## Background
A convenience-store chain wants to restock shelves with a robot that works beside its staff. It needs a dual-arm humanoid upper body on a stand, which takes packs from a crate and sets them on a shelf. A learned control model, on a separate computer, commands it. We expect to build 20 a year.

## Goals
- Carry 3 kg in each hand with the arms stretched out.
- Bring a hand to any height from 850 to 1,600 mm, 650 mm ahead of the upright shoulders.
- Move a pack from crate to shelf in 10 s.
- Have 48 driven axes in all, including fingered hands.
- Carry three given cameras in the head, with fronts of 90 x 25, 112 x 40 and 92 x 30 mm, each 25 mm deep. Aim them 80 degrees to either side and 40 degrees up and down.
- Let a person push an arm aside, and notice a push of 20 N at the hand.

## Constraints
- Mass at most 60 kg; height at most 1,750 mm with arms down; stand within 750 x 900 mm.
- It stands free on a level floor and must not tip in any pose with full load.
- Supply: 48 V DC, 2,000 W, from a 230 V, 16 A socket.
- Two-channel emergency stop to ISO 13850, on the robot and at the operator's desk. Loaded arms must not drop on a stop or power failure.
- No cable outside the arms that could catch a pack.
- Dry indoor use, 5 to 35 °C, no washdown.
- Parts and machining below 60,000 EUR a robot.
- We assemble and wire in house. Local firms offer casting, printing in plastics and metals, sheet work, welding, moulding, gear cutting, turning, milling, extrusions, springs and circuit boards.

**Design reasoning**

## What an outstretched 3 kg costs

The load sits in the palm, 300 + 295 + 28 + 100 = 723 mm from the shoulder: 3 x 9.81 x 0.723 = 21.3 N m. I estimate the arm at 6 kg with its centre 0.31 m out, which adds 18.2. A shoulder must therefore hold 39.5 N m, and an elbow about 18.

The 48 axes divide into two in the waist, two in the neck, seven in each arm and fifteen in each hand.

## Four choices that set the layout

| Question | Chosen | Rejected | What settles it |
|---|---|---|---|
| Waist lean | Parallelogram; the chest stays level | Single hinge | A hinge also carries both arms' moments: 40 + 2 x 39.5 = 119 N m at 25 degrees of lean, which tops the drive's rated 65 |
| Arm drives | Own joint units in two sizes, 25:1 to 37:1 | Complete actuators at 100:1 | At 25:1 the rotor feels 16 times lighter to a push. Twelve actuators, the waist's two included, at an assumed 3,000 EUR would take 36,000 of the 60,000 |
| Finger motors | In palm and thumb | In the forearm | Up to 30 tendon strands would cross a two-axis wrist |
| Covers | Printed | Moulded | A tool at an assumed 8,000 EUR adds 400 EUR to each of 20 robots |

## A waist that leans without tilting the chest

Chest, head, arms and load come to about 27.3 kg. At the foremost lean, 25 degrees, they stand 350 x sin 25 = 148 mm forward, which takes 40 N m. The motor gives 1.7 x 40 x 0.95 = 65 N m continuously and holds that alone; two tension springs only spare it.

There a tail on each spine plate meets a 12 mm steel bar between the hip cheeks. The motor's 144 N m peak and the 40 of weight press on it with 184 / 0.054 = 3.4 kN, which puts 100 MPa into the bar. From upright, that closes a gap of 19 mm, so the guard still to come at the waist must also keep fingers out from between the cheeks.

The tie link takes the arms' moment. With 47 mm between the links at 10 degrees of backward lean, that is 79 / 0.047 = 1.68 kN, or 21 MPa at its eyes, where (24 - 14) x 8 = 80 mm² remains.

Yaw runs on a crossed roller ring of 120 mm. A 24:30 toothed belt lets the motor stand behind the axis. A 40 x 40 x 3 tube between the spine plates carries the yaw peak of 76 N m at 76,000 / (2 x 37² x 3) = 9 MPa.

## Torque, axis by axis

| Axis | Needed, N m | Rated, N m |
|---|---|---|
| Waist yaw | acceleration only | 50 |
| Waist pitch | 40 | 65 |
| Shoulder pitch, roll | 39.5 | 1.7 x 25 x 0.95 = 40.4 |
| Arm twist | 18 | 0.72 x 30 x 0.95 = 20.5 |
| Elbow | 18 | 0.72 x 37 x 0.95 = 25.3 |
| Forearm roll | 4 | 20.5 |
| Wrist yaw | 5 | 11 |
| Wrist pitch | 4 | 2 x 200 N x 17 mm = 6.8 |
| Neck pitch | 1.6 | 3 |
| Finger bend, hooked | 0.4 | 0.7 |

Each joint unit has one crossed roller bearing at its output, 50 x 66 x 8 or 40 x 56 x 8. Their tilt ratings must be confirmed. Two 4 mm dowels carry the torque into the driven piece. Two more, 68 mm apart, take a shoulder's 90 N m peak into the chest floor at 1.3 kN each.

## The shoulder's missing millimetres

As it swings, the hood reaches about 109 mm from the shoulder's centre toward the chest, which starts at 117. The yoke's side plate lies between them, from 110 to 116. It can't grow, so it is steel: three times as stiff as aluminium at the same 6 mm. Only 1 mm remains to the chest; I estimate that a loaded arm takes up half of it, which is to be tested.

## Wrist and hand

Two ball screw slides in the forearm work the hand through push rods. Together they pitch it; against each other they yaw it. This keeps their motors off the wrist, whose open saddle lets the leads through.

Finger motors of 16 mm stand in rows 17 mm apart, at a finger pitch of 21. Spools with a 4 mm core pull 0.8 mm tendons. A bridge holds the spools' far ends: without it, the upper tendon's 333 N peak, 14.5 mm out, would put 1,800 MPa into a 3 mm shaft.

## Twenty robots a year: materials and processes

| Pieces | Material | Process |
|---|---|---|
| Rails, beams, braces, column | 6063 | Bought profile, sawn and drilled |
| Waist plates, chest floor and wall | 6061 | Laser cut, then drilled or milled |
| Joint housings, flanges, shafts | 7075 | Turned and milled |
| Shoulder bracket, yoke back, finger links | 7075 | Milled |
| Yoke side | 42CrMo4 | Laser cut, drilled |
| Spools | 42CrMo4 | Turned, milled |
| Covers | PA12 | Powder printed, painted |
| Fingertips | NBR | Moulded |
| Terminal cover | ABS V0 | Printed |

Most milled pockets get round corners. Printed shells are mostly 2 to 2.5 mm thick, and 1.5 mm on the hands. The elbow cheeks are separate so that the upper-arm shells fit the printer. Where two of our own pieces share two dowels, they are clamped together for reaming.

Motors, reducers, bearings, brakes, slides, neck servos, cameras and switchgear are bought. The finger motors are smaller than catalogue units of their torque, so they must be built to order.

## Power and the stop circuit

A 4 mm bundle of eight loose cores runs from board to board through the arm units' 6.4 mm bores, except at the elbow, where it bends beside the unit. An 11 mm harness loops behind the waist with slack for turn and lean. A service tool plugs into the waist pitch unit's free bus socket, under the hip can; a lead left hanging there could catch a pack.

The stop relay first signals the joint drivers and hand boards to halt and brake. Two contactors cut the 48 V half a second later. A chopper absorbs braking energy. The desk's stop button is a bought station with two break contacts and the reset. It ships with each robot and plugs into the stand, though the model shows only its socket and lead; without it the relay stays open.

## Building it, and getting back in

Joint units are finished on the bench. The stand comes first, then yaw drive, waist, chest and neck. Each arm is built from the elbow outward, with its cable threaded, and hung on the shoulder whole. Two screwed shells open each upper arm and forearm. A lid on the yaw drum shows the belt, and a jack screw tensions it.

## Check against the brief

The model that follows still lacks the taller neck, the gaiters, the guard round the waist's loop and the finger gearing called for from here on, and can't be released without them.

| Target | Verdict |
|---|---|
| 3 kg in each hand | To be tested: the shoulder has 2% in hand on an estimated arm mass |
| Reach | Met: at 25 degrees of lean the farthest point needs 674 of 723 mm. The wide stand allows that lean fully turned with both arms loaded, too; 8 degrees would leave the top point about 10 mm short |
| 10 s a pack | To be tested; a 90 degree turn takes 1 s plus ramps |
| 48 axes | Met |
| Cameras and aim | Met one at a time: 90 degrees sideways, 45 up and down. Missed together: the head turns on top of the nod, so 80 degrees aside it can look only 7 up or down, and the waist must turn. The turning servo must go below the nodding one, in a new and taller neck, since the shoulder motors leave it no room in the chest |
| Push of 20 N | To be tested: 14 N m at the shoulder, about a third of rated torque |
| Mass | To be tested: 55 kg estimated |
| Height | Met: 1,549 mm, which leaves 201 for the taller neck |
| Stand | Met: 740 x 800 mm |
| Never tips | Met at rest by the sums below, open for a sudden stop: fully turned at 25 degrees of lean, with both loaded arms out, the centre of mass stays 121 mm inside the feet |
| Supply | Met: 48 V, 42 A; about 10 A from the mains. A 30 A fuse passes 1,440 W on to the drives, so the controller must share out the peaks |
| Emergency stop | To be tested to ISO 13850: one button on the stand and one at the desk, in series; the neck halts only by CAN |
| Arms don't drop | Met from waist to forearm: the brakes slip at 144 N m at the waist's lean, 90 at a shoulder, 74 at an elbow and 60 at twist and roll. The wrist slides' brakes are to be tested |
| No outside cables | Missed at the wrist, where five leads cross the open saddle, at the thumb, whose lead bows out for its swing, and at the waist, where the harness loops behind and the pitch unit's bus cable bows out beside it. Soft gaiters must close over wrists and thumbs, and a stiff guard that turns with the waist must enclose both. The gaiters' folds and the guard's way past the loop's fixed end have to be worked out; whether the gaiters hinder the joints and the guard clears the loop is to be tested |
| Dry, 5 to 35 °C | Sealed bearings suit dry use; heating to be tested |
| 60,000 EUR | Not costed, so not shown; parts and machining must be priced before release. Two unit sizes, printed covers and stock profile serve it |

The controller must keep the centre of mass 110 mm inside the feet. On a stand 630 mm wide, that would limit a fully turned lean to 8 degrees, and without a stop the robot would topple, by estimate, before 60. So the stand is 740 mm wide, and the fixed stop ends the lean at 25 degrees. Fully turned, that brings the centre of mass 27.3 x 350 x (sin 25 - sin 8) / 61 = 44 mm farther out than 8 degrees would, while the feet stand 55 farther out: 110 + 55 - 44 = 121 mm remain. With both loaded arms straight behind, their 79 N m move it 79 / (61 x 9.81) = 0.132 m back, and stand and backward lean add about 25 mm by estimate; the rear feet stand at 245, so it can't topple there either.

A sudden stop is another matter. The lean's brake can slow the upper body with (144 - 40) / 0.35 = 297 N. At shoulder height that makes about 300 N m for some 0.03 s, while 61 x 9.81 x 0.121 = 72 N m hold the feet down. They will lift; how far must be worked out before release, and the lean's speed cut if the robot could go over.

Other open points: a fingertip pinch holds only about 1 kg by estimate, so 3 kg needs a hook grasp; the chain must tell us whether its heavy packs allow one. Neck and fingers have no brakes, so the head may nod and a pack may slip when power fails. The taller neck must therefore get a brake for the nod. An emergency stop cuts the power too, and a falling pack can hurt someone: the finger motors must get gearing that the load can't turn back. Whether it fits their length and leaves the hook its 0.4 N m is to be tested; its weight and the gaiters' eat into the shoulder's 2%, which is 0.9 N m. The arm's mass must be summed with both; if the shoulder then needs more than 40.4 N m, its reducers must go above 25:1.

design.py (build123d, millimetres) builds the pieces and their assembly, and ends with product, the parts list, where each made piece names the folder of its shop programs. Its other words: bodies: what moves as one, the first standing still; joins: how the copies of a body hold; joints: a tree, each at 0 in the pose drawn; loops: pins that close a linkage; couples: gears, screws, belts and cables; springs: their two ends; cables: drawn only; order: each copy with the way it comes from, and how far; show: about six seconds of the product at work; yearly: how many are made in a year; spec: the ratings, loads, sizes and flows of such a product; drives: what moves each axis; tools: tool points with their payload; tolerances: datums, sizes and fits that matter, by piece. Part 1 of 6:

FILE: design.py
"""Upper-body humanoid for shelf stocking, on its stand: 48 driven axes.

The robot faces -y, with its left at +x. In an arm's frames z runs toward the fingers and -y is the side of the palm.
"""

import math
from bisect import bisect
from collections import defaultdict
from contextlib import contextmanager
from functools import cache
from itertools import accumulate
from typing import NamedTuple

from build123d import *


X, Y, Z = Vector(1, 0, 0), Vector(0, 1, 0), Vector(0, 0, 1)
BOTH = LEFT, RIGHT = 1, -1
SIDE = {LEFT: "left", RIGHT: "right"}

# ---------------------------------------------------------------- skeleton
YAW_Z = 608
HIP_Y, HIP_Z = -20, 713
SPINE = 350
TIE_Y, TIE_Z = 52, 25  # the short side of the waist's parallelogram
SHOULDER_X, SHOULDER_Y, SHOULDER_Z = 194, -27, 120  # from the chest pivot
NECK_Y, NECK_Z, HEAD_Z = -12, 192, 176
UPPER_ARM, ELBOW_OFFSET, FOREARM, WRIST_OFFSET = 300, 30, 295, 28
PALM, KNUCKLE, PROXIMAL, MIDDLE, DISTAL = 115, 15, 50, 28, 24
FINGER_PITCH, FINGER_Y = 21, 10
THUMB_X, THUMB_Y, THUMB_Z, THUMB_ROOT = 23, -45, 66, 22
FINGERS = {"index": 1.5 * FINGER_PITCH, "middle": 0.5 * FINGER_PITCH, "ring": -0.5 * FINGER_PITCH, "little": -1.5 * FINGER_PITCH}

# Ranges, from the upright robot with hanging arms and palms forward
# The controller keeps the centre of mass, loads included, 110 inside the feet: fully turned, with both loaded arms out, the spine can still lean to its stop.
# That leaves 65 N m against tipping, and the feet stay down when both shoulders stop with their peak or brake torque.
RANGE = {"waist yaw": (-90, 90), "waist pitch": (-10, 25), "neck pitch": (-45, 45), "neck yaw": (-90, 90),
         "shoulder pitch": (-180, 180), "shoulder roll": (-45, 180), "arm twist": (-95, 95), "elbow": (-10, 150),
         "forearm roll": (-10, 190), "wrist yaw": (-30, 30), "wrist pitch": (-60, 60),
         "spread": (-20, 20), "swing": (-85, 50), "bend": (0, 90)}
LEAN = 7
POSE = {LEFT: {"shoulder pitch": 30, "shoulder roll": 20, "arm twist": 25, "elbow": 116, "forearm roll": 161, "wrist yaw": 23, "wrist pitch": -38},
        RIGHT: {"shoulder pitch": 31, "shoulder roll": 19, "arm twist": 25, "elbow": 115, "forearm roll": 160, "wrist yaw": 15, "wrist pitch": -42}}
GRIP = {LEFT: {"index": (4, 12, 48), "middle": (4, 16, 58), "ring": (5, 44, 22), "little": (0, 6, 28), "thumb": (36, 76, 6)},
        RIGHT: {"index": (5, 8, 56), "middle": (0, 8, 56), "ring": (0, 30, 58), "little": (-9, 8, 56), "thumb": (46, 65, 26)}}

# ---------------------------------------------------------------- fits and walls
LEAD_IN = 0.3
SNUG, TIGHT, PLAY, BOND, SLIP = 0.01, 0.02, 0.04, 0.06, 0.1  # on the diameter: a bearing's seat, pressed, running, glued, slipped in
WALL, BODY_WALL, SEAM = 2, 2.5, 0.5
BOARD = 1.6
BELT_PITCH, BELT_WIDTH, BELT_BACK, BELT_LINE, GROOVE_W, GROOVE_DEEP = 8, 21, 2.5, 0.8, 5.2, 3.5  # 8MGT
LIMITED_PEAK = 1.5  # times the rated torque: the drivers' current limit at waist yaw and elbows
BUS_D, HARNESS_D = 4, 11

# ISO 261 pitch, ISO 273 clearance hole, ISO 4762 head and key
PITCH = {2: 0.4, 2.5: 0.45, 3: 0.5, 4: 0.7, 5: 0.8, 6: 1, 8: 1.25}
CLEARANCE = {2: 2.4, 2.2: 2.6, 2.5: 2.9, 3: 3.4, 4: 4.5, 5: 5.5, 6: 6.6, 8: 9}
HEAD_D = {2: 3.8, 2.2: 4.2, 2.5: 4.5, 3: 5.5, 4: 7, 5: 8.5, 6: 10, 8: 13}
KEY = {2: 1.5, 2.2: 1.5, 2.5: 2, 3: 2.5, 4: 3, 5: 4, 6: 5, 8: 6}
CAP, BUTTON, SUNK, HEX, TAPPING = "ISO4762", "ISO7380", "ISO10642", "ISO4017", "TAPPING"
SCREW_NAME = {CAP: "Cap screw", BUTTON: "Button screw", SUNK: "Sunk screw", HEX: "Hex bolt", TAPPING: "Tapping screw"}
BEARINGS = {"688": (8, 16, 5), "6001": (12, 28, 8), "6801": (12, 21, 5), "6804": (20, 32, 7)}  # ISO 15: bore, outside, width
WASHERS = {4: (4.3, 9, 0.8), 5: (5.3, 10, 1), 6: (6.4, 12, 1.6), 8: (8.4, 16, 1.6)}  # ISO 7089
INSERT_D, INSERT_L, BOSS_D = 4, 4, 10
DOWEL_D, DOWEL_L, DOWEL_OUT, SHORT_DOWEL_L = 4, 24, 4, 10
GROMMET_SQUEEZE = 0.4

# ---------------------------------------------------------------- stand
PROFILE, CORE_D = 40, 6.8  # 40-series section with 8 mm slots
T_SLOT = [(4.1, 0), (4.1, 4.3), (10, 4.3), (10, 7), (4.8, 12.2)]  # across, and depth
FOOT_H, FOOT_D = 30, 50
RAIL_X, RAIL_BACK, RAIL_L = 325, 295, 800
DECK_W, DECK_TOP = 730, FOOT_H + 2 * PROFILE
BRACE_H, COLUMN_H = 280, 430
COLUMN_PLATE_T, COLUMN_PLATE_EDGE = 8, 16  # under the deck
CORNER, CORNER_W, CORNER_T = 38, 36, 6
SUPPLY, SUPPLY_AT = (127, 295, 41), (178, -63)
TERMINALS = (100, 12, 8, 26)  # the supply's block: width, depth, from z, to z
SHROUD_W, SHROUD_DEEP, SHROUD_UNDER, SHROUD_Z, SHROUD_WALL = 114, 26, 18, (-28, 31), 3  # the cover over it, from the supply's rear lower edge
DC_X, DC_PITCH, DC_D = 146, 14, 4
CORD_D, CORD_CORE, CORD_X, CORD_Z = 10, 3.4, 32, -13  # 3 x 2.5 mm2, and where it enters that cover
CORD_CLIP_X, CORD_CLIP_DROP, CORD_CLIP_W = (35, 120), 15, 20  # on the deck's rear face
GLAND_M, GLAND_PITCH, GLAND_THREAD, GLAND_FLATS, GLAND_L, GLAND_NUT = 16, 1.5, 8, 19, 25, 4  # EN 62444
CHOPPER, CHOPPER_AT = (41, 115, 248), (40, 150, 114)
SWITCH, SWITCH_AT, HOLDER_WALL, HOLDER_FLOOR = (36, 104, 112), (-194, 30), 4, 6
HOLDER_BAY, HOLDER_RIBS, HOLDER_RIB = (18, 84), range(36, 100, 15), (5, 3)  # the bay in its side: depth and length; its ribs' heights, and their section
SHEET_T = 2
PANEL_Z, PANEL_H, PANEL_DEEP = 120, 260, 120
# body's size, and where its middle lies on the switchgear panel (y, z)
SWITCHGEAR = {"Mains inlet": ((40, 50, 46), [(215, 150)]), "Safety relay": ((68, 80, 23), [(212, 205)]), "Contactor": ((58, 70, 44), [(215, 305), (215, 356)]),
              "Fuse block": ((30, 46, 24), [(173, 250)])}
STOP_AT, PENDANT_AT, EARTH_AT = (215, 250), (246, 250), (165, 150)
INLET_GLAND = (14, 0, -SWITCHGEAR["Mains inlet"][0][2] / 2)
PENDANT_THREAD, PENDANT_L = 12, 16  # IEC 61076-2-101 socket

# ---------------------------------------------------------------- joint units
class Unit(NamedTuple):
    """A size of joint unit. Its axis is z, the housing's mounting face is z = 0, and the output looks up."""
    name: str
    outside: float
    bearing: tuple  # crossed roller: bore, outside, width
    reducer: tuple  # outside, width
    stator: tuple  # bore, outside, width
    screw: float
    mount_circle: float
    output_circle: float
    rated: float  # N m of the motor
    peak: float

    front = property(lambda u: -LIP - u.bearing[2])
    reducer_end = property(lambda u: u.front - u.reducer[1])
    motor = property(lambda u: u.reducer_end - LIP)
    cap = property(lambda u: u.motor - u.stator[2] - 1)
    back = property(lambda u: u.cap - CAP_H)
    flange = property(lambda u: u.bearing[0] + 4)
    race = property(lambda u: (u.bearing[0] + u.bearing[1]) / 2)
    bell = property(lambda u: u.stator[0] - 2 * (AIR_GAP + MAGNET))
    plug = property(lambda u: u.back - BOARD - PLUG_H)


LARGE = Unit("Large", 92, (50, 66, 8), (82, 16), (54, 85, 20), 4, 74, 40, 1.7, 3.8)
SMALL = Unit("Small", 75, (40, 56, 8), (68, 13), (46, 69, 16), 3, 62, 30, 0.72, 2.1)
LARGE_RATIO, WAIST_RATIO, SMALL_RATIO, ELBOW_RATIO, EFFICIENCY = 25, 40, 30, 37, 0.95
LIP, MOUNT, OUTPUT = 1.5, 5, 6  # the housing's lip, the plate that carries it, the output face
CAP_H, CAP_WEB, CAP_RECESS, CAP_BOSS, CAP_BOSS_H = 8, 2.5, 53, 24, 3.5
AIR_GAP, MAGNET, BELL_WALL, BELL_WEB = 0.5, 2.5, 1.5, 2
CARRIER_DOWEL_ROOM = 0.06  # the reducers are ordered with dowel holes to D10, since they can't be reamed with the flange
ROTOR_BEARING = "6801"
JOURNAL, ROTOR_SEAT, ROTOR_SEAT_W = BEARINGS[ROTOR_BEARING]
SHAFT_D, SHAFT_SHOULDER, SHAFT_FLATS, SHAFT_BORE, SUN_D = 14, 17, 12.6, 9, 19
TUBE_D, TUBE_BORE, TUBE_TOP, TUBE_FLARE, MOUTH_D = 8, 6.4, 2, 1.2, 16
TUBE_HEAD, TUBE_SEAT = 11, (-3.5, 1)  # the head stops on the output flange; the seat under it is pressed in, from z to z
TUBE_BUSH, TUBE_BUSH_L = 10, 6  # ISO 3547 bush in the rotor's shaft, which carries the tube's far end
SHAFT_END = 3.5  # over the board
BRAKES = {"Brake": 35, "Large brake": 43}  # the large one slips at 90 N m of a shoulder: 2.3 times the level arm with its load
BRAKE_H, BRAKE_GAP, BRAKE_DISC, BRAKE_CIRCLE = 10, 0.2, 3, 29.5
DRIVER_D, DRIVER_HOLE, DRIVER_CIRCLE = 68, 8, 61
PLUG_R, PLUG_Y, PLUG_H, PLUG_TURN = 22.5, 17, 5, 30  # the two right-angle bus plugs lie along y; their cables turn at PLUG_TURN
PHASE_LEAD, PHASE_SOCKET, PHASE_PLUG, PHASE_NOTCH = (-18, -25.5), (7, -25.5), 17, 5  # the motor's lead comes up through a notch in the board's rim
BRAKE_LEAD, BRAKE_SOCKET, BRAKE_PLUG_H = (8, 16.3), (13.5, 17.5), 8  # the socket stands between the lanes of the two bus plugs
PEG_D, PEG_PITCH = 3, 4.7  # the sockets' locating pegs, to Molex Micro-Fit 3.0
DRIVER_PEGS = [(s * PLUG_R + k * PEG_PITCH / 2, -3.8) for s in BOTH for k in BOTH] + [(PHASE_SOCKET[0] - 4.3, -PHASE_SOCKET[1])]
PHASE_WIRE, BRAKE_WIRE, PLUG_PITCH, PLUG_L = 1.5, 0.8, 3, 8  # a plug stands PLUG_L out of its socket
LEAD_HOLE, PIN_ROOM = 3.4, (11, 2.2)
CLOCKED = Rot(0, 0, -60)  # a housing that is set one screw on, so that its plugs face their cables
RIM_WAY = DRIVER_D / 2 + 3  # where a cable passes beside the board
OUTPUT_TRACK, ROTOR_TRACK, ROTOR_CUP = (7.5, 15), (25, 31), 24  # a two-pole ring on the output; fine poles on an aluminium cup on the rotor
OUTPUT_TRACK_Z, ROTOR_TRACK_Z, TRACK_TOP = 1, 1.5, 3  # over the board
OUTPUT_SENSOR_R = 9.5  # beside its ring, where the field is 97 mT along the radius and 41 mT across it

# ---------------------------------------------------------------- waist
SADDLE_Z, SADDLE_FRONT, SADDLE_T, FRONT_T = 478, -44, 10, 6
YAW_BASE_Z, YAW_BASE_T, DRUM_D, DRUM_BORE = 540, 8, 140, 92
YAW_MOTOR_Y, YAW_MOTOR_Z, STAND_D, STAND_BORE, BELT_WAY = 132, 580, 110, 86, 84
YAW_TAKE_UP = 2  # the motor's stand slides so far each way to tension the belt
JACK_W, JACK_T, JACK_H, JACK_GAP = 40, 12, 16, 3  # the block that draws it back
PULLEY_W, PULLEY_FLANGE, PULLEY_WELL = 23.5, 1.8, 6
HARNESS_AT, GRIP_D, CLAMP_H = (86, 90), 15, 50
HARNESS_LOOP_Y = 170, 180  # how far its loop stands behind the yaw axis and behind the spine
CLIP_AT, CLIP_Z, CLIP_W, CLIP_T = (34, 47), 97, 12, 2  # where the harness is held on the spine
YAW_RING, YAW_RING_CIRCLES = (55, 120, 15), (65, 105)  # crossed roller ring
YAW_TEETH, YAW_MOTOR_TEETH = 30, 24
TABLE_D, TABLE_TOP = 124, 628
CHEEK_IN, CHEEK_T, HIP_R = 34, 10, 51
HIP_BAR = (-43, -51)  # y, z of the bar that ties the cheeks under the waist cover
LEAN_STOP, SPINE_TAIL = (41.1, -50), (0, -60, 10)  # y, z of the bar that ends the lean at 25 degrees; y, z and radius of the spine plates' tails, which meet it
SPINE_X, SPINE_T, SPINE_R, SPINE_TOP_R = 25, 8, 30, 20
SPINE_TUBE, SPINE_TUBE_WALL, SPINE_TUBE_Y, SPINE_TUBE_Z = 40, 3, -27, (90, 260)  # a square tube between the plates carries the yaw's torque
SPINE_PLUG_H, SPINE_TENON, SPINE_PLUG_BORE, SPINE_PLUG_HOLES, EPOXY = 40, 20, 20, (11, 13), 0.3  # a plug is bonded into each of its ends
BAR_D, TIE_T, TIE_R, COLLAR_D = 12, 8, 12, 16
SPRING_D, SPRING_WIRE, SPRING_X = 20, 3.8, 14.5
SPRING_EYE = (SPRING_D - SPRING_WIRE) / 2
COLLARS = {"Long": (TIE_T / 2 + 0.1, CHEEK_IN), "Inner": (TIE_T / 2 + 0.1, SPRING_X - 2), "Outer": (SPRING_X + 2, CHEEK_IN)}  # from x, to x
TRUNNION = (66, 50)  # flange and pilot
CHEST_BEARING, CHEST_BEARING_LIP, CHEST_SHIM = "6001", 1, (17, 1)
KEY_HOLE = 6.6  # in the free cheek, for the driver to the pitch unit's screws
MOTOR_CAN, CAN_FLUTES, CAN_FLUTE = 106, 16, (3, 1)
WAIST = ((-20, 58, -56, 62, 6), (40, 61, -58, 68, 6), (200, 61, -58, 68, 6), (308, 57, -53, 68, 6))
WAIST_SPLIT, WAIST_OPENING = 8, [(-64, -30), (-34, -8, 10), (-34, 22, 20), (75, 92), (75, -30)]

# ---------------------------------------------------------------- chest, from its pivot
CHEST = ((-48, 63, -66, 60, 6), (8, 68, -78, 74, 5), (48, 80, -101, 82, 4.2), (80, 86, -114, 84, 3.8), (130, 86, -108, 82, 3.6), (172, 75, -87, 70, 3.3), (208, 50, -57, 45, 3.2))
CHEST_TOP = (None, (6, "flat"))
CHEST_X, CHEST_PLATE_T, CHEST_DISC_R, CHEST_TAB = 77, 10, 52, 5
FLOOR_Z, FLOOR_T, BACK_Y, BACK_T = 60, 8, 28, 6
FLANK_DOWEL_Y = (-37, 31)  # two dowels carry a shoulder's torque from its flank into the floor
ARCH = (-57.5, 57.5, -100, 12, 26)
ARCH_LIP = (4, 1.5)  # its width, and how far it stands out
CHEST_FACET = (-273, -40, 200)  # y, z and radius of the hollow facet between the crease at the light slot and the arch
BELLY = [(-66, -48), (-69, -18, 60), (-59, 20), (-59, 70), (-56, 70), (-56, 20), (-66.5, -18, 60), (-63.5, -48)]
POWER_BOARD, POWER_BOARD_Z, POWER_BOARD_HOLES = (100, 56), 96, (45, 23)
BRANCH_X, BRANCH_Z, BRANCH_PLUG = {"arm": 9, "waist": 18, "shoulder": 27}, 20, 17  # its bus sockets, and their height when mated
SPACER_L = 6
NECK_LEAD, LEAD_SOCKET_Z = 3, 6
LEAD_SOCKETS = {"Neck": -18, "Stereo": -5.6, "Range": 5.6, "Depth": 16.8}  # along the power board
LEAD_CLIP_W, LEAD_CLIP_T, LEAD_CLIP_TAB = 8, 1, 8
CHEST_CLIP, NOD_LOOP = (24, 152), (54, 176)  # x, z of the clips on the chest's wall, and of the far corner of the leads' loop

# ---------------------------------------------------------------- neck and head
SERVO_D, SERVO_L, HORN_D, HORN_L = 40, 40, 28, 7
NECK_CHEEK_X, NECK_CHEEK_T, NECK_LEG, NECK_SHELF = 33, 6, (14, 20), (21, 27)
NECK = ((-12, 32, -23.5, 23.5, 8), (2, 32, -28, 29, 6), (18, 32, -28, 29, 4), (45, 31, -27, 29, 2.6), (72, 30, -27, 29, 2.1))
HEAD = ((-107, 75, -110, 111, (2.4, 2.2), 10), (-70, 80, -117, 116, (2.4, 2.2), 10), (-30, 82, -117, 118, (2.4, 2.2), 10), (92, 80, -112, 114, (2.4, 2.2), 10))
HEAD_ENDS = (None, (84, "dome"), "Y")
HEAD_FRONT = [(-120, -130), (-84, -130), (-72, -40, 200), (-72, 52, 30), (-96, 76, 16), (-105, 130), (-120, 130)]
FACE = ((-97, 73, -103, 103, (2.4, 2.2), 10), (-62, 74, -104, 104, (2.4, 2.2), 10))
FACE_ENDS = ((27, "dome"), None, "Y")
HEAD_SEAM, NECK_HOLE = -10, 70
EAR_SLIT_Y, EAR_SLIT_HALF, EAR_SLIT_W = -42, 32, 1.5
CARRIER_Y, CARRIER_T, CARRIER_BEND = -55, 3, 4
# height of the centre, window's width and height, body's width and height, lenses (x, diameter)
CAMERAS = {"Depth": (38, (83, 17), (90, 25), ((-32, 9), (-11, 12), (17, 9), (32, 6))),
           "Range": (-4, (110, 36), (112, 40), ((-30, 28), (0, 15))),
           "Stereo": (-49, (84, 24), (92, 30), ((-31.5, 17), (31.5, 17)))}
CAMERA_DEEP = 25
HEAD_CLIP_Z, TURN_LOOP = 13, 34  # the clip on the carrier, and how far the leads bow aside before it

# ---------------------------------------------------------------- shoulder: the left one, from its centre, the chest toward +x
YOKE_X, YOKE_T, YOKE_R, YOKE_HALF = 110, 6, 50, 42
BRACKET_Y, BRACKET_T, BRACKET_WELL, BRACKET_R = 60, 12, 6, 27
YOKE_Y, YOKE_BACK_T = BRACKET_Y + BRACKET_T + OUTPUT - MOUNT, 10
YOKE_SCREW_Z, YOKE_DOWEL_Z = (10, 20, 30), 38  # at the yoke's corner the screws keep the joint shut, and the dowels carry the pitch's torque
SHELF_Z, SHELF_T, HAUNCH_Y, HAUNCH_T, HAUNCH_R = -50, 8, 22, 18, 16
YOKE_CABLE_X, SHELF_CABLE_Y, BUSH_D = 104, 62.5, 9
CABLE_SLOT_W, CABLE_SLOT_Y = 7, 42  # in the shoulder's bracket
YOKE_ROWS = [(YOKE_Y + YOKE_BACK_T, 50, 74, 42), (112, 51, 62, 38), (140, 50.5, 40, 32), (156, 44, 26, 25), (163, 34, 20, 19)]  # y, radius, tail's x, tail's radius
HOOD = ((-96, 58, -58, 58, 2, 0), (-70, 61, -61, 65, (2.4, 2), 0), (-47, 63, -62, 69, (2.8, 2), 0), (0, 75, -63, 71, (4, 2), 30), (45, 77, -56, 71, (4, 2), 38), (122, 68, -40, 71, (3.4, 2), 46))
HOOD_ENDS = ((13, "flat"), (56, "dome"))
HOOD_OPENING = [(-90, -47), (6, -47, 20), (32, -14, 30), (40, 130), (-90, 130)]
HOOD_RIM = (3, 7)  # the skirt's edge is turned in: its thickness and width
LID_D, LID_Z = 84, HOOD[0][0]

# ---------------------------------------------------------------- upper arm and elbow
UPPER = ((-46.5, 58, -58, 58, 2), (20, 58, -58, 58, 2.1), (90, 57, -56, 55, 2.4), (160, 56, -52, 50, 2.8), (230, 55, -42, 42, 3.2), (279, 55, -37, 37, 3.2))
SLEEVE_END, CHEEK_X = UPPER[-1][0], 40.5  # the cheeks are pieces of their own, so that the shells fit the printer
SCOOP = ((24, 38, -38, 38, 2.2), (45, 48, -50, 50, 2.6), (80, 55, -57.5, 57.5, 2.6), (130, 59, -62, 62, 2.6), (230, 59, -62, 62, 2.6))
LINER_T = 1.5
FORK_X, FORK_T, FORK_HALF, FORK_END = 41, 6, 17, 22
TOP_PLATE_D = 108
FORK_ROOT_HALF, FORK_ROOT_T, FORK_ROOT_H, FORK_WAIST_Z = 26, 8, 18, 60
STRUT_Z, STRUT_W, STRUT_H, STRUT_END = 130, 20, 56, 8
ELBOW_R = SMALL.outside / 2 + WALL
ELBOW_HALF, ELBOW_EAR_R, FREE_EAR_X, ELBOW_CABLE_X = 40, 36.5, -32, -28
AXLE_FOOT, AXLE_HEAD = 38, 1.5
ROLL_Z, ELBOW_BASE_T, ELBOW_SEAT_T, ELBOW_BACK, ELBOW_BACK_HALF = 42, 8, 5, 52, 21
ELBOW_FRONT, ELBOW_STEP, ELBOW_CORNER, ELBOW_SEAT_D, ELBOW_MOUTH = 10, 25, 8.5, 39, 13  # the base is thinner in front, to clear the unit
BUMPER_D, BUMPER_H, BUMPER_Y = 19, 5, 13
ELBOW_SKIN = ((0, 39, -37, 70, 6), (28, 39, -38, 70, 5), (ELBOW_BACK + WALL, 35, -38, 56, 3.6))
ELBOW_PAD = ((ELBOW_BACK + WALL, 31, -34, 42, 3), (76, 30, -33, 41, 3))

# ---------------------------------------------------------------- forearm and wrist
FORE = ((45, 45, -45, 45, 2.8), (80, 51, -51, 51, 2.8), (130, 55, -54, 53, 2.9), (195, 52, -48, 50, 3.2), (272, 43, -36, 46, 3.6))
ROD_SLOT, PANEL_EDGE = [(18, 290), (18, 232, 24), (34, 205, 14), (70, 205), (70, 290)], (-22, 38, 230, 300, 10)
DECK_Z, DECK_T, POST_CIRCLE = 122, 4, 83
POST_W, POST_T, POST_WAIST, POST_FOOT, POST_HOLES = 22, 6, 10, 11, 15  # a post stands flat to the unit, so that the roll's torque bends it on edge
FORE_PLATE = (-42, 42, -42, 42, 30)
KEEL_Y, KEEL_T, KEEL_HALF, KEEL_END = -3, 5, 33, 277
KEEL_FOOT, KEEL_FOOT_X, KEEL_TENON = (12, -24, 8), 24, 3.5  # a foot's width, its toe's y and its height
KEEL_RIB_Y, KEEL_RIB_Z = 8, 185  # a rib between the slides carries the roll's torque to the wrist
SLIDE_X, SLIDE_Y, SLIDE_HALF, SLIDE_BED, SLIDE_END = 20, 16, 10, 9, 277
WRIST_MOTOR_D, WRIST_MOTOR_L, SLIDE_BLOCK, SLIDE_SCREW = 36, 28, 8, 6
WRIST_BRAKE_D, WRIST_BRAKE_L = 24, 14
CARRIAGE_HALF, CARRIAGE_TOP, CARRIAGE_STUD = 8, 26, 7
STUD_M, STUD_L, BALL_D, BALL_H, BALL_TOP, EYE_D, EYE_W, EYE_L = 3, 5, 8, 7, 4, 12, 3.6, 17
ROD_L, ROD_D = 110, 5
WRIST_PIN, CROSS_X, CROSS_HUB, CROSS_HUB_D, CROSS_R = 8, 30, 38, 17, 11
CROSS_Y, CROSS_WALL = 18 - SLIP / 2, 6 - SLIP / 2  # the faces under the bushes stand back, which gives both axes their end play
WRIST_BUSH, WRIST_BUSH_L, WRIST_FLANGE, YAW_PIN_L = 10, 5.5, (15, 1), 12  # ISO 3547 flanged bush: 52 MPa at the peak of the forearm's roll
AXLE_SEAT, AXLE_NUT = 6, 4
PRONG_Y, PRONG_T, PRONG_R, PRONG_BASE = 19, 6, 9, 7
HAND_BOARD, HAND_BOARD_Y, HAND_BOARD_Z, HAND_BOARD_HOLES = (64, 120), -14, 195, (27, 44)
WRIST_SOCKET, HAND_BUS_X = (27.5, -26.5), -13  # on the hand board
LEAD_D, LEAD_PITCH = 2.5, 11  # the digits' plugs stand out over the hand board's edge
WRIST_BOW, THUMB_BOW = (-24, 12), (18, 17, 12)  # the leads' slack for the wrist's pitch (y, z) and the thumb's swing (x, y, z)
HAND_BUS_PEGS = [(HAND_BUS_X + s * PEG_PITCH / 2, 4.6 - HAND_BOARD[1] / 2) for s in BOTH]
DIGIT_PEG_D, DIGIT_PEGS = 1.7, [(k * LEAD_PITCH + s * 2.5, HAND_BOARD[1] / 2 - 3.2) for k in range(-2, 3) for s in BOTH]  # to Molex Nano-Fit

# ---------------------------------------------------------------- hand: the right one, from the wrist's pitch axis, thumb at +x
LINK_R, LINK_W, TONGUE, FORK_GAP, FORK_DEEP, FORK_CORNER = 5.7, 14, 8, 8.2, 8, 2.1
PIN_D, TENDON_D, TENDON_HOLE = 3, 0.8, 1.6
TENDON_R = LINK_R + TENDON_D / 2 + 0.1
GUIDE_X, GUIDE_Z, ANCHOR_Z, CROSSED_X = 2.9, 4.5, 12, 5.5  # the tendons' holes
GUIDE_SLOT = 2.6  # in the knuckle's heel, so that the guides begin abreast of the spread pin and keep their levers as it turns
FLEXOR_SIDE = {"Middle": 1, "High": -1}  # the two flexors pass that pin on opposite sides, so that a grip's moments about it cancel
STRAND_X, WINDING_R, WINDING_DEEP = 1.5, 9, 3  # the groove in which a flexor wraps its link's hub
KNOT_AT, KNOT_HOLE, WRAP = (3, 7.2), 1.2, {1: 90, -1: -165}  # with the angles at which extensor and flexor leave the hub
ADJUSTER_M, ADJUSTER_L, ADJUSTER_IN = 3, 3, 0.5  # a hollow screw that carries a tendon's knot
SPREAD_Y, SPREAD_Z, SPREAD_LUG = -5.5, 3.9, (-3, 6.3)  # the spread tendon's anchor, and the corner (y, z) of its lug
KNUCKLE_H = 17.8
SLEEVE_W, SLEEVE_H, SLEEVE_R = 18, 18, 5.5
TIP_D, TIP_START, STUB_W, STUB_END = 17, 10, 7, 18
GEARMOTOR_D, GEARMOTOR_L, NOSE_D, NOSE_PITCH, NOSE_L, SPINDLE_D, SPINDLE_L = 16, 18, 8, 0.75, 4, 3, 3.5
SPINDLE_FLAT, SOCKET_CORNER = 2.5, 0.8  # over the flat of the usual 3 mm D shaft, and the milled corners of its socket
GEARMOTOR_RATED, GEARMOTOR_PEAK = 0.27, 0.8
SPOOL_D, SPOOL_CORE, SPOOL_GROOVE, SPOOL_TAIL, SPOOL_EYE = 6.6, 4, 1.6, 3.5, 1
SPOOLS = {"Low": (99, 5.5), "Middle": (82, 9), "High": (65, 14.5)}  # each row's z, and its tendon's height over the plate
PALM_Y, PALM_T, ROOT_Z = 1, NOSE_L, 28  # the back of the palm plate
PALM_EDGE = [(28, ROOT_Z), (38, 58, 10), (39, PALM + 6, 6)]
PALM_WINDOW = (-24, 8, 39, 53, 5)
BRIDGE_T, BRIDGE_GAP, BRIDGE_POSTS = 2, 18, [(-FINGER_PITCH, 107), (FINGER_PITCH, 107), (0, 73.5)]
ROOT_X, EAR_X, ROOT_BAR = 23, 17, 20
ROOT_LIP, ROOT_LAP = 4.5, 10  # the lip that the palm plate is screwed to
ROD_Y, ROD_Z = 35, 10
ROOT_EDGE = [(0, 0, 8), (12, 16, -4), (26, 16, -4), (ROD_Y, ROD_Z, 5), (ROD_Y - 3, ROOT_Z - 8, 8), (PALM_Y + ROOT_LIP + 3.5, ROOT_Z + 3.5, -3.5),
             (PALM_Y + ROOT_LIP, ROOT_Z + ROOT_LAP, 0), (PALM_Y, ROOT_Z + ROOT_LAP, 0), (PALM_Y - 3.5, ROOT_Z, -3.5), (-5, ROOT_Z - 6.5, 3)]
MOUNT_Z, MOUNT_T, MOUNT_R, MOUNT_FOOT, THUMB_CUP_R = 47, 9, 16, 9, 11  # the thumb's bracket, and the cup under it
THUMB_RING, THUMB_RING_Z = (15, 26, 5), MOUNT_Z + NOSE_L + 0.5  # crossed roller bearing: it takes 10 N m of tilt, and the grip gives 2.5 at its peak
THUMB_SPOOL_X, THUMB_LEVEL, CARRIER_WALL, CARRIER_FOOT = 8.5, 5.5, (8.5, 12.5), (-9, -3)
THUMB_TAIL_L = 3.5  # of a spool, in the carrier's foot
THUMB_GUIDE_Z = 1.3  # each strand has a guide of its own: the flexor's so far above its spool's groove, the extensor's below
HAND_WALL, HAND_SPLIT = 1.5, 6
HAND_PEG_D, HAND_PEG_Z = 3, 90.5  # it locates both covers on the palm plate
HAND_ROWS = [(ROOT_Z + 0.5, 33, -32, 21, 12), (42, 38, -37, 23, 12), (56, 42, -33, 24, 11), (72, 44.5, -27, 24, 10), (96, 46.5, -26.5, 24, 10), (PALM + 5.5, 45, -24, 23.5, 9)]  # z, half width, front, back, radius


# ---------------------------------------------------------------- sculpted bodies

def section(x, y0, y1, z0, z1, above, below, mid):
    """The outline across X at x: y0 to y1 wide at height mid, z0 to z1 high; fullness 2 is an ellipse, 6 nearly square."""
    y, half, edges = (y0 + y1) / 2, (y1 - y0) / 2, []
    for high, power in ((z1 - mid, above), (z0 - mid, below)):
        turns = [k * math.pi / 200 for k in range(201)]
        fine = [(x, y + half * math.copysign(abs(math.cos(t)) ** (2 / power), math.cos(t)), mid + high * (math.sin(t) ** (2 / power) if 0 < k < 200 else 0)) for k, t in enumerate(turns)]
        run = [0, *accumulate(math.dist(a, b) for a, b in zip(fine, fine[1:]))]
        spots = [(bisect(run, s := run[-1] * k / 12) - 1, s) for k in range(1, 12)]
        points = [Vector(fine[0]), *(Vector(fine[i]) + (Vector(fine[i + 1]) - Vector(fine[i])) * ((s - run[i]) / (run[i + 1] - run[i])) for i, s in spots), Vector(fine[-1])]
        ways = [Vector(0, 0, math.copysign(run[-1] / 12, way * high)) for way in (1, -1)]
        edges.append(Edge.make_spline(points, ways, parameters=list(range(13)), scale=False))
    return Wire(edges)


def rounded(row, depth, how):
    """Rows that close an end over depth: a "dome", a barrel about "y", or "flat" with an edge of that radius."""
    x, y0, y1, z0, z1, above, below, mid = row
    y, out = (y0 + y1) / 2, []
    for f in (0.12, 0.2, 0.3, 0.4, 0.5, 0.6, 0.7, 0.8, 0.87, 0.93, 0.97, 0.99, 1):
        fy, fz = {"dome": (f, f), "y": (1, f), "flat": (1, 1)}[how]
        edge = abs(depth) * (1 - f) * (how == "flat")
        out.append((x + depth * (1 - math.sqrt(1 - f * f)), y + (y0 - y) * fy + edge, y + (y1 - y) * fy - edge, mid + (z0 - mid) * fz + edge, mid + (z1 - mid) * fz - edge, above, below, mid))
    return out


def even(rows, count):
    """Rows at even steps, on curves that pass through the given ones and never overshoot them."""
    steps = [math.hypot(b[0] - a[0], max(abs(v - u) for u, v in zip(a[1:5], b[1:5]))) for a, b in zip(rows, rows[1:])]
    rates = [[(v - u) / h for u, v in zip(a, b)] for a, b, h in zip(rows, rows[1:], steps)]
    slopes = [rates[0], *([2 * p * q / (p + q) if p * q > 0 else 0 for p, q in zip(a, b)] for a, b in zip(rates, rates[1:])), rates[-1]]
    out = []
    for i in range(count):
        s, k = i * sum(steps) / (count - 1), 0
        while k < len(steps) - 1 and s > steps[k]:
            s, k = s - steps[k], k + 1
        t, h = s / steps[k], steps[k]
        out.append([(1 + 2 * t) * (1 - t) ** 2 * a + t * (1 - t) ** 2 * h * p + t * t * (3 - 2 * t) * b + t * t * (t - 1) * h * q for a, b, p, q in zip(rows[k], rows[k + 1], slopes[k], slopes[k + 1])])
    return out


@cache
def body(rows, wall=0.0, start=None, end=None, along="Z"):
    """A smooth solid through rows (station, half width, front, back, fullness, widest line), along Z or Y.
    start, end: (depth, kind) closes that end. With wall: the room inside, which runs past an open end."""
    rows = [(r[0], -r[1], r[1], r[2], r[3], *(r[4] if isinstance(r[4], tuple) else (r[4], r[4])), r[5] if len(r) > 5 else (r[2] + r[3]) / 2) for r in rows]
    if wall:
        near = [(rows[max(k - 1, 0)], rows[min(k + 1, len(rows) - 1)]) for k in range(len(rows))]
        rows = [(r[0], *(r[i] + wall * math.hypot(1, (b[i] - a[i]) / (b[0] - a[0])) * (1 if i % 2 else -1) for i in range(1, 5)), *r[5:]) for r, (a, b) in zip(rows, near)]
    for way, how in ((1, start), (-1, end)):
        first, rest = (rows[0], rows[1:]) if way > 0 else (rows[-1], rows[-2::-1])
        first = (first[0] + way * (wall if how else -wall / 2), *first[1:])
        rows = ((rounded(first, way * max(how[0] - wall, 1), how[1]) if how else [first]) + rest)[::way]
    at = Plane.ZX if along == "Z" else Plane((0, 0, 0), x_dir=(0, 1, 0), z_dir=(0, 0, 1))
    return Solid.make_loft([at * section(*r) for r in even(rows, 26 if start or end else 16)])

# ---------------------------------------------------------------- sketches and features

UPRIGHT = (Align.CENTER, Align.CENTER, Align.MIN)
CUT, KEEP = Mode.SUBTRACT, Mode.INTERSECT


def polar(radius, angle):
    return radius * math.cos(math.radians(angle)), radius * math.sin(math.radians(angle))


def circle_of(d, count, z, start=0):
    return [(*polar(d / 2, start + 360 * k / count), z) for k in range(count)]


def aim(point, way, x=None):
    """The place at a point whose z lies along way."""
    return Plane(point, x_dir=x, z_dir=way).location


def outline(corners, plane=Plane.XY):
    """A sketch through corners (u, v) or (u, v, radius)."""
    turn = sum(a[0] * b[1] - b[0] * a[1] for a, b in zip(corners, [*corners[1:], corners[0]]))
    with BuildSketch(plane) as sketch:
        Polygon(*[c[:2] for c in (corners if turn > 0 else corners[::-1])], align=None)
        for u, v, radius in (c for c in corners if len(c) > 2):
            fillet(sketch.vertices().sort_by_distance((u, v, 0))[0], radius)
    return sketch.sketch


def symmetric(half):
    """Corners of one side, followed by their mirror image."""
    return [*half, *((-c[0], *c[1:]) for c in half[::-1])]


def wrap(wheels, plane=Plane.XY):
    """A sketch bounded as by a string laid anticlockwise round circles (u, v, radius); a negative radius presses it in."""
    spans = []
    for a, b in zip(wheels, [*wheels[1:], wheels[0]]):
        side = math.degrees(math.atan2(b[1] - a[1], b[0] - a[0]) - math.acos((a[2] - b[2]) / math.dist(a[:2], b[:2])))
        spans.append([Vector(c[:2]) + Vector(polar(c[2], side)) for c in (a, b)])
    with BuildSketch(plane) as sketch:
        with BuildLine():
            for (start, end), (following, _) in zip(spans, [*spans[1:], spans[0]]):
                Line(start, end)
                if (end - following).length > 1e-6:
                    TangentArc(end, following, tangent=end - start)
        make_face()
    return sketch.sketch


def panel(u0, u1, v0, v1, radius=0, plane=Plane.XY):
    """A rectangle between limits, with round corners."""
    with BuildSketch(plane) as sketch:
        with Locations(((u0 + u1) / 2, (v0 + v1) / 2)):
            RectangleRounded(abs(u1 - u0), abs(v1 - v0), radius) if radius else Rectangle(abs(u1 - u0), abs(v1 - v0))
    return sketch.sketch


def slot(a, b, width, plane=Plane.XY):
    return wrap([(*a, width / 2), (*b, width / 2)], plane)


def at_x(x):
    """The sketch plane (y, z)."""
    return Plane.YZ.offset(x)


def at_y(y):
    """The sketch plane (x, z); it extrudes toward -y."""
    return Plane.XZ.offset(-y)


def at_z(z):
    return Plane.XY.offset(z)


def half_section(outside, inside=None, lead=LEAD_IN):
    """The section of a round piece. Each side reads z, diameter, z, diameter ... z upward; its edges get a lead-in."""
    def stairs(side):
        return [(side[k] / 2, side[k + step]) for k in range(1, len(side), 2) for step in (-1, 1)]

    inside = inside if isinstance(inside, tuple) else (outside[0], inside or 0, outside[-1])
    corners, points = [Vector(c) for c in stairs(outside) + stairs(inside)[::-1]], []
    for a, b, c in zip([corners[-1], *corners], corners, [*corners[1:], corners[0]]):
        if lead and b.X > 0 and (b - a).cross(c - b).Z > 0 and min((b - a).length, (c - b).length) > 2.2 * lead:
            points += [b + (a - b).normalized() * lead, b + (c - b).normalized() * lead]
        else:
            points.append(b)
    return outline([(p.X, p.Y) for p in points], Plane.XZ)


def pegs(spots, way, d, length, start=0, mode=Mode.ADD):
    """Cylinders that run along way, from start beyond each spot."""
    with Locations(*[aim(Vector(spot) + way * start, way) for spot in spots]):
        Cylinder(d / 2, length, align=UPRIGHT, mode=mode)


def drill(spots, way, d, depth, start=0):
    pegs(spots, way, d, depth, start, CUT)


def drill_blind(spots, way, d, depth):
    """Holes that end in the drill's point."""
    drill(spots, way, d, depth)
    with Locations(*[aim(Vector(spot) + way * depth, way) for spot in spots]):
        Cone(d / 2, 0, 0.3 * d, align=UPRIGHT, mode=CUT)


def seat_dowels(spots, way, allowance=0.2):
    """Blind reamed holes for short dowels, whose free ends lie at spots."""
    drill(spots, way, DOWEL_D - SNUG, SHORT_DOWEL_L + 1)
    drill_blind(spots, way, DOWEL_D - allowance, SHORT_DOWEL_L + 1.7)


def bore_seat(spot, way, d, depth):
    """A bearing's seat, with its lead-in."""
    d -= SNUG
    drill([spot], way, d, depth)
    with Locations(aim(spot, way)):
        Cone(d / 2 + LEAD_IN, d / 2, LEAD_IN, align=UPRIGHT, mode=CUT)


def block(x0, x1, y0, y1, z0, z1, mode=Mode.ADD):
    with Locations(((x0 + x1) / 2, (y0 + y1) / 2, (z0 + z1) / 2)):
        Box(abs(x1 - x0), abs(y1 - y0), abs(z1 - z0), mode=mode)


def bosses(spots, way, within, d=BOSS_D):
    """Posts that grow from spots along way until they end inside a shell's wall."""
    for spot in spots:
        add(Solid.make_cylinder(d / 2, 300, Plane(spot, z_dir=way)) & within)


def pulley_d(teeth):
    return teeth * BELT_PITCH / math.pi - 2 * BELT_LINE


def belt_grooves(teeth, z):
    with BuildSketch(at_z(z)) as sketch:
        with PolarLocations(pulley_d(teeth) / 2, teeth):
            SlotOverall(2 * GROOVE_DEEP, GROOVE_W)
    return sketch.sketch


class Screws(NamedTuple):
    """A set of like screws. Their heads bear at spots and look along way; grip is what they clamp."""
    kind: str
    d: float
    length: float
    grip: float
    way: Vector
    spots: list

    @property
    def piece(self):
        return f"{SCREW_NAME[self.kind]} {'' if self.kind == TAPPING else 'M'}{self.d:g}x{self.length:g}"

    @property
    def mouths(self):
        return [Vector(spot) - self.way * self.grip for spot in self.spots]

    @property
    def thread(self):
        return math.ceil(self.length - self.grip + 1.5 * PITCH[self.d])

    def moved(self, place):
        return self._replace(way=(place * Pos(self.way)).position - place.position, spots=[(place * Pos(spot)).position for spot in self.spots])

    def clear(self, sink=0):
        """Cuts the clearance holes, and wells of that depth for the heads."""
        drill(self.spots, -self.way, CLEARANCE[self.d], self.grip)
        if self.kind == SUNK:
            with Locations(*[aim(spot, -self.way) for spot in self.spots]):
                Cone(1.12 * self.d, self.d / 2, 0.62 * self.d, align=UPRIGHT, mode=CUT)
        if sink:
            drill(self.spots, self.way, HEAD_D[self.d] + 1, sink)

    def tap(self, through=0):
        """Cuts the tapped holes: through a wall of that thickness, or blind with the tap drill running on."""
        drill(self.mouths, -self.way, self.d, through or self.thread)
        if not through:
            drill(self.mouths, -self.way, self.d - PITCH[self.d], self.thread + 2 * PITCH[self.d])

    def seat_inserts(self):
        drill(self.mouths, -self.way, INSERT_D, max(INSERT_L, self.length - self.grip) + 1.5)

    def threads(self, depth=0):
        """The tapped holes, as a bought part lists them."""
        return [thread(False, self.d, PITCH[self.d], mouth, mouth - self.way * (depth or self.thread)) for mouth in self.mouths]


def thread(male, d, pitch, start, end):
    return {"male": male, "d": d, "pitch": pitch, "from": list(start), "to": list(end)}


# ---------------------------------------------------------------- standard parts

def make_screw(kind, d, length):
    head, high = {CAP: (HEAD_D[d], d), BUTTON: (1.9 * d if d < 6 else 1.75 * d, 0.55 * d), SUNK: (2.24 * d, 0), HEX: (HEAD_D[d], 0.66 * d), TAPPING: (HEAD_D[d], 0.8 * d)}[kind]
    shank = [(0, -length), (0.38 * d, -length), (d / 2, 0.12 * d - length)]
    crown = {SUNK: [(d / 2, -0.62 * d), (head / 2, 0)], HEX: [(d / 2, high)],
             BUTTON: [(d / 2, 0), (head / 2, 0), (head / 2, 0.15 * high), (0.42 * head, 0.55 * high), (0.26 * head, high)]}
    plain = [(d / 2, 0), (head / 2, 0), (head / 2, 0.9 * high), (0.45 * head, high)]
    with BuildPart() as screw:
        revolve(outline([*shank, *crown.get(kind, plain), (0, high)], Plane.XZ), Axis.Z)
        with BuildSketch(at_z(high)):
            RegularPolygon({HEX: head, CAP: KEY[d]}.get(kind, 0.62 * d) / 2, 6, major_radius=False)
        extrude(amount=-high) if kind == HEX else extrude(amount=-0.4 * d, mode=CUT)
    return screw.part


def make_ring(bore, outside, width, z=0, lead=0):
    with BuildPart() as ring:
        revolve(half_section((z, outside, z + width), bore, lead), Axis.Z)
    return ring.part


def make_inner_ring(number):
    bore, outside, width = BEARINGS[number]
    return make_ring(bore, bore + 0.32 * (outside - bore), width, lead=LEAD_IN)


def make_outer_ring(number):
    bore, outside, width = BEARINGS[number]
    return make_ring(bore + 0.36 * (outside - bore), outside, width, lead=LEAD_IN)


def make_nut(d):
    """ISO 4032."""
    with BuildPart() as nut:
        with BuildSketch():
            RegularPolygon(HEAD_D[d] / 2, 6, major_radius=False)
            Circle(d / 2, mode=CUT)
        extrude(amount=0.8 * d)
    return nut.part


def make_grommet(bore, hole, length):
    with BuildPart() as grommet:
        revolve(half_section((-length, hole + GROMMET_SQUEEZE, 0, hole + 3, 1), bore), Axis.Z)
    return grommet.part


def make_gland():
    """z = 0 is the wall's outer face."""
    with BuildPart() as gland:
        revolve(outline([(0, -GLAND_THREAD), (GLAND_M / 2, -GLAND_THREAD), (GLAND_M / 2, 0), (7.6, 0), (7.6, 5.5), (10.6, 5.5), (10.6, GLAND_L, 4), (0, GLAND_L)], Plane.XZ), Axis.Z)
        with BuildSketch():
            RegularPolygon(GLAND_FLATS / 2, 6, major_radius=False)
        extrude(amount=3.5)
        drill([(0, 0, GLAND_L)], -Z, CORD_D, GLAND_L + GLAND_THREAD)
    return gland.part


def make_gland_nut():
    with BuildPart() as nut:
        with BuildSketch():
            RegularPolygon(GLAND_FLATS / 2, 6, major_radius=False)
            Circle(GLAND_M / 2, mode=CUT)
        extrude(amount=GLAND_NUT)
    return nut.part


def make_pin(d, length):
    return make_ring(0, d, length, lead=LEAD_IN)

# ---------------------------------------------------------------- stand

BRACE_BACK = 3.5 * PROFILE
DECK_BOLTS = Screws(HEX, 8, 50, PROFILE + 1.6, Z, [(s * (RAIL_X + k * PROFILE / 2), -k * PROFILE / 2, DECK_TOP + 1.6) for s in BOTH for k in BOTH])
COLUMN_PLATE_Z = DECK_TOP - PROFILE - COLUMN_PLATE_T
POST_BOLTS = Screws(CAP, 8, 70, PROFILE + COLUMN_PLATE_T + 1.6, -Z, [(s * PROFILE / 2, k * PROFILE / 2, COLUMN_PLATE_Z - 1.6) for s in BOTH for k in BOTH])
BEAM_Y = PROFILE / 2, 2.5 * PROFILE
ANGLE_BOLTS = Screws(BUTTON, 8, 12, SHEET_T, Z, [(-PROFILE / 2, s * PROFILE / 2, SHEET_T) for s in BOTH])
BOX_SCREWS = Screws(BUTTON, 4, 6, SHEET_T, -X, [(-SHEET_T, s * 25, 22) for s in BOTH])
CORNER_BOLTS = [Screws(BUTTON, 8, 16, CORNER_T, Z, [(0, -PROFILE / 2, CORNER_T)]), Screws(BUTTON, 8, 16, CORNER_T, -Y, [(0, -CORNER_T, PROFILE / 2 + 4)])]
HOLDER_HALF = SWITCH[0] / 2 + HOLDER_WALL
HOLDER_BOLTS = Screws(BUTTON, 8, 16, HOLDER_FLOOR, Z, [(HOLDER_HALF + 10, y - SWITCH_AT[1], HOLDER_FLOOR) for y in (PROFILE, 2 * PROFILE)])
SWITCH_SCREWS = Screws(BUTTON, 4, 8, HOLDER_WALL, -X, [(-HOLDER_HALF, y, 60) for y in (14, 90)])
PANEL_BOLTS = Screws(BUTTON, 8, 12, SHEET_T, Y, [(-PROFILE / 2, BRACE_BACK + SHEET_T, z) for z in (183, 272)])  # a straight key reaches them between the switchgear
SUPPLY_ANGLE = Pos(SUPPLY_AT[0] - SUPPLY[0] / 2, 1.5 * PROFILE, DECK_TOP)
CHOPPER_ANGLE = aim((CHOPPER_AT[0], BRACE_BACK, CHOPPER_AT[2] + CHOPPER[2] / 2), Y, X)
SUPPLY_SCREWS = BOX_SCREWS.moved(Pos(-SUPPLY_AT[0], -SUPPLY_AT[1], -DECK_TOP) * SUPPLY_ANGLE)
CHOPPER_SCREWS = BOX_SCREWS.moved(Pos(CHOPPER_AT).inverse() * CHOPPER_ANGLE)
EARTH_STUD = Screws(BUTTON, 4, 8, SHEET_T + 1, -X, [(-PROFILE, *EARTH_AT)])
GEAR_SCREWS = Screws(BUTTON, 4, 6, SHEET_T, -X, [(-SHEET_T, s * 18, 0) for s in BOTH])
SHROUD_SCREWS = Screws(BUTTON, 4, 8, SHROUD_WALL, -Z, [(x, -SHROUD_UNDER - 6, -SHROUD_WALL) for x in (-52, 0, 52)])
SUPPLY_EDGE = Pos(SUPPLY_AT[0], SUPPLY_AT[1] + SUPPLY[1], DECK_TOP)
CORD_ENTRY = SUPPLY_EDGE * Pos(CORD_X, -SHROUD_UNDER, CORD_Z)
CORD_CLIP_BOLT = Screws(BUTTON, 8, 12, SHEET_T, Y, [(0, SHEET_T, CORD_CLIP_DROP)])

def profile_section(rows):
    """Two cells wide and one or two deep: a core hole in each cell, a slot in each outer face, hollow between."""
    half = rows * PROFILE / 2
    with BuildSketch() as section:
        RectangleRounded(2 * PROFILE, rows * PROFILE, 3)
        with GridLocations(PROFILE, PROFILE, 2, rows):
            Circle(CORE_D / 2, mode=CUT)
        with GridLocations(2 * PROFILE - 10, 2 * half - 10, 2, 2):
            RectangleRounded(5.5, 5.5, 1, mode=CUT)
        mouths = [Pos(k * PROFILE / 2, s * half) * Rot(0, 0, 90 + 90 * s) for s in BOTH for k in BOTH]
        mouths += [Pos(s * PROFILE, (k + 0.5) * PROFILE - half) * Rot(0, 0, 90 * s) for s in BOTH for k in range(rows)]
        with Locations(*mouths):
            add(outline(symmetric(T_SLOT)), mode=CUT)
        edge = [(7.5, 2.5 - half), (7.5, 8 - half), (13.5, 14 - half)] + [(13.5, -13.5), (26, -13.5), (32, -7.5), (37.5, -7.5)] * (rows - 1)
        add(outline(symmetric([*edge, *((u, -v) for u, v in edge[::-1])])), mode=CUT)
    return section.sketch


def make_rail():
    with BuildPart() as rail:
        extrude(profile_section(1), RAIL_L)
    return rail.part


def make_deck_beam():
    with BuildPart() as beam:
        extrude(Plane((0, 0, DECK_TOP - PROFILE / 2), x_dir=Y, z_dir=X) * profile_section(1), DECK_W / 2, both=True)
        DECK_BOLTS.clear()
        POST_BOLTS.clear()
    return beam.part


def make_column_plate():
    """It bridges the deck's slots under the column's screws, so that these don't bear on the slots' lips."""
    with BuildPart() as plate:
        extrude(panel(-PROFILE, PROFILE, -COLUMN_PLATE_EDGE, 3 * PROFILE + COLUMN_PLATE_EDGE, 5, at_z(COLUMN_PLATE_Z)), COLUMN_PLATE_T)
        for y in BEAM_Y:
            POST_BOLTS.moved(Pos(0, y, 0)).clear()
    return plate.part


def make_post(rows, height):
    with BuildPart() as post:
        extrude(profile_section(rows), height)
        with GridLocations(PROFILE, PROFILE, 2, rows):
            with Locations((0, 0, 0), (0, 0, height - POST_BOLTS.thread - 2)):
                Cylinder(POST_BOLTS.d / 2, POST_BOLTS.thread + 2, align=UPRIGHT, mode=CUT)
    return post.part


def make_brace():
    return make_post(1, BRACE_H)


def make_column():
    return make_post(2, COLUMN_H)


def make_slot_nut():
    """z = 0 is the profile's face; the slot runs along x."""
    lip = T_SLOT[1][1]
    with BuildPart() as nut:
        extrude(outline(symmetric([(4.4, -11.5), (8, -7.5), (8, -lip), (3.9, -lip), (3.9, -1)]), at_x(0)), 9, both=True)
        drill([(0, 0, 0)], -Z, 8, 12)
    return nut.part


def make_foot():
    with BuildPart() as foot:
        revolve(outline([(0, 0), (FOOT_D / 2, 0), (FOOT_D / 2, 14, 5), (9, 20), (9, FOOT_H), (4, FOOT_H), (4, FOOT_H + 11), (0, FOOT_H + 11)], Plane.XZ), Axis.Z)
    return foot.part


def make_corner_bracket():
    with BuildPart() as bracket:
        extrude(outline([(0, 0), (0, CORNER), (-CORNER_T, CORNER), (-CORNER, CORNER_T), (-CORNER, 0)], at_x(0)), CORNER_W / 2, both=True)
        block(3 - CORNER_W / 2, CORNER_W / 2 - 3, -CORNER, -CORNER_T, CORNER_T, CORNER, CUT)
        for bolt in CORNER_BOLTS:
            bolt.clear()
    return bracket.part


def angle_section(foot, wall, plane):
    return outline([(-foot, 0), (0, 0, 2 * SHEET_T), (0, wall), (-SHEET_T, wall), (-SHEET_T, SHEET_T, SHEET_T), (-foot, SHEET_T)], plane)


def make_box_angle():
    with BuildPart() as angle:
        extrude(angle_section(32, 32, at_y(0)), 34, both=True)
        ANGLE_BOLTS.clear()
        BOX_SCREWS.clear()
    return angle.part


def make_switchgear_panel():
    with BuildPart() as plate:
        extrude(angle_section(34, PANEL_DEEP, Plane((-PROFILE, BRACE_BACK, PANEL_Z + PANEL_H), x_dir=-X, z_dir=-Z)), PANEL_H)
        PANEL_BOLTS.clear()
        EARTH_STUD.clear()
        for _, spots in SWITCHGEAR.values():
            for y, z in spots:
                GEAR_SCREWS.moved(Pos(SHEET_T - PROFILE, y, z)).clear()
        drill([(-PROFILE, *STOP_AT)], X, 22.3, SHEET_T)  # IEC 60947-5-1 mounting hole
        drill([(-PROFILE, *PENDANT_AT)], X, PENDANT_THREAD + 0.3, SHEET_T)
    return plate.part


def make_switchgear(name):
    depth, width, height = SWITCHGEAR[name][0]
    with BuildPart() as unit:
        extrude(panel(-width / 2, width / 2, -height / 2, height / 2, 2, at_x(0)), depth - 12)
        extrude(panel(12 - width / 2, width / 2 - 12, -height / 2, height / 2, 2, at_x(0)), depth)
        GEAR_SCREWS.tap()
        if name == "Mains inlet":
            drill([INLET_GLAND], Z, GLAND_M, GLAND_THREAD + 3)
    return unit.part


def make_stop_button():
    with BuildPart() as button:
        revolve(outline([(0, -36), (11, -36), (11, 0), (15, 0), (15, 8), (9, 8), (9, 16), (20, 16), (20, 28, 7), (0, 28)], Plane.XZ), Axis.Z)
    return button.part


def make_pendant_socket():
    with BuildPart() as socket:
        revolve(half_section((-PENDANT_L, PENDANT_THREAD, 0, PENDANT_THREAD + 4, 3, PENDANT_THREAD + 2, PENDANT_L)), Axis.Z)
    return socket.part


def make_supply():
    width, length, height = SUPPLY
    fans = [(s * 35, 0, height / 2) for s in BOTH]
    with BuildPart() as supply:
        extrude(panel(-width / 2, width / 2, 0, height, 1.5, at_y(0)), -length)
        block(-TERMINALS[0] / 2, TERMINALS[0] / 2, length, length + TERMINALS[1], *TERMINALS[2:])
        for d in (36, 26, 16):
            drill(fans, Y, d, 6)
            pegs(fans, Y, d - 7, 6)
        with Locations(*[Pos(fan) * Rot(0, angle, 0) for fan in fans for angle in (45, -45)]):
            Box(38, 1.5, 1.5, align=(Align.CENTER, Align.MIN, Align.CENTER))
        pegs([(x + s * 16, 0, z + k * 16) for x, _, z in fans for s in BOTH for k in BOTH], -Y, 5, 1.5)
        SUPPLY_SCREWS.tap()
        SHROUD_SCREWS.moved(Pos(0, length, 0)).tap()
    return supply.part


def make_terminal_cover():
    """It shuts the supply's terminals in. The mains cord enters under the supply, and a wall parts its cores from the 48 V wires."""
    half, (low, high), wall = SHROUD_W / 2, SHROUD_Z, SHROUD_WALL
    _, deep, *levels = TERMINALS
    with BuildPart() as cover:
        extrude(outline([(0, 0), (0, high), (SHROUD_DEEP, high), (SHROUD_DEEP, low), (-SHROUD_UNDER, low), (-SHROUD_UNDER, -wall),
                         (-SHROUD_UNDER - 12, -wall), (-SHROUD_UNDER - 12, 0)], at_x(0)), half, both=True)
        for s in BOTH:
            block(s * wall / 2, s * (half - wall), wall - SHROUD_UNDER, SHROUD_DEEP - wall, low + wall, high - wall, CUT)
        block(-wall, wall, 0, deep + SEAM, levels[0] - SEAM, high - wall, CUT)
        drill([(CORD_X, -SHROUD_UNDER, CORD_Z)], Y, GLAND_M + SEAM, wall)
        block(CORD_X - 14, CORD_X + 14, -SHROUD_UNDER - 12, -SHROUD_UNDER, -wall, 0, CUT)
        drill([(DC_X + k * DC_PITCH - SUPPLY_AT[0], SHROUD_DEEP, sum(levels) / 2) for k in (0, 1)], -Y, DC_D + SEAM, wall)
        SHROUD_SCREWS.clear()
    return cover.part


def make_clip(d, width, screw):
    """A P-clip on the face y = 0. What it grips runs along x, below its screw."""
    thick, (_, _, tab) = screw.grip, screw.spots[0]
    eye = (-width / 2, d / 2 + thick, 0)
    with BuildPart() as clip:
        pegs([eye], X, d + 2 * thick, width)
        block(-width / 2, width / 2, 0, thick, 0, tab + width / 2)
        drill([eye], X, d, width)
        screw.clear()
    return clip.part


def make_chopper():
    width, depth, height = CHOPPER
    with BuildPart() as chopper:
        extrude(panel(0, width, 0, depth, 1.5), height)
        block(6, width - 6, 6, 70, height, height + 16)
        drill([(width / 2, y, height + 16) for y in range(14, 70, 16)], -Z, 9, 6)
        pegs([(width / 2, 0, z) for z in (20, height - 20)], -Y, 6, 1.5)
        CHOPPER_SCREWS.tap()
    return chopper.part
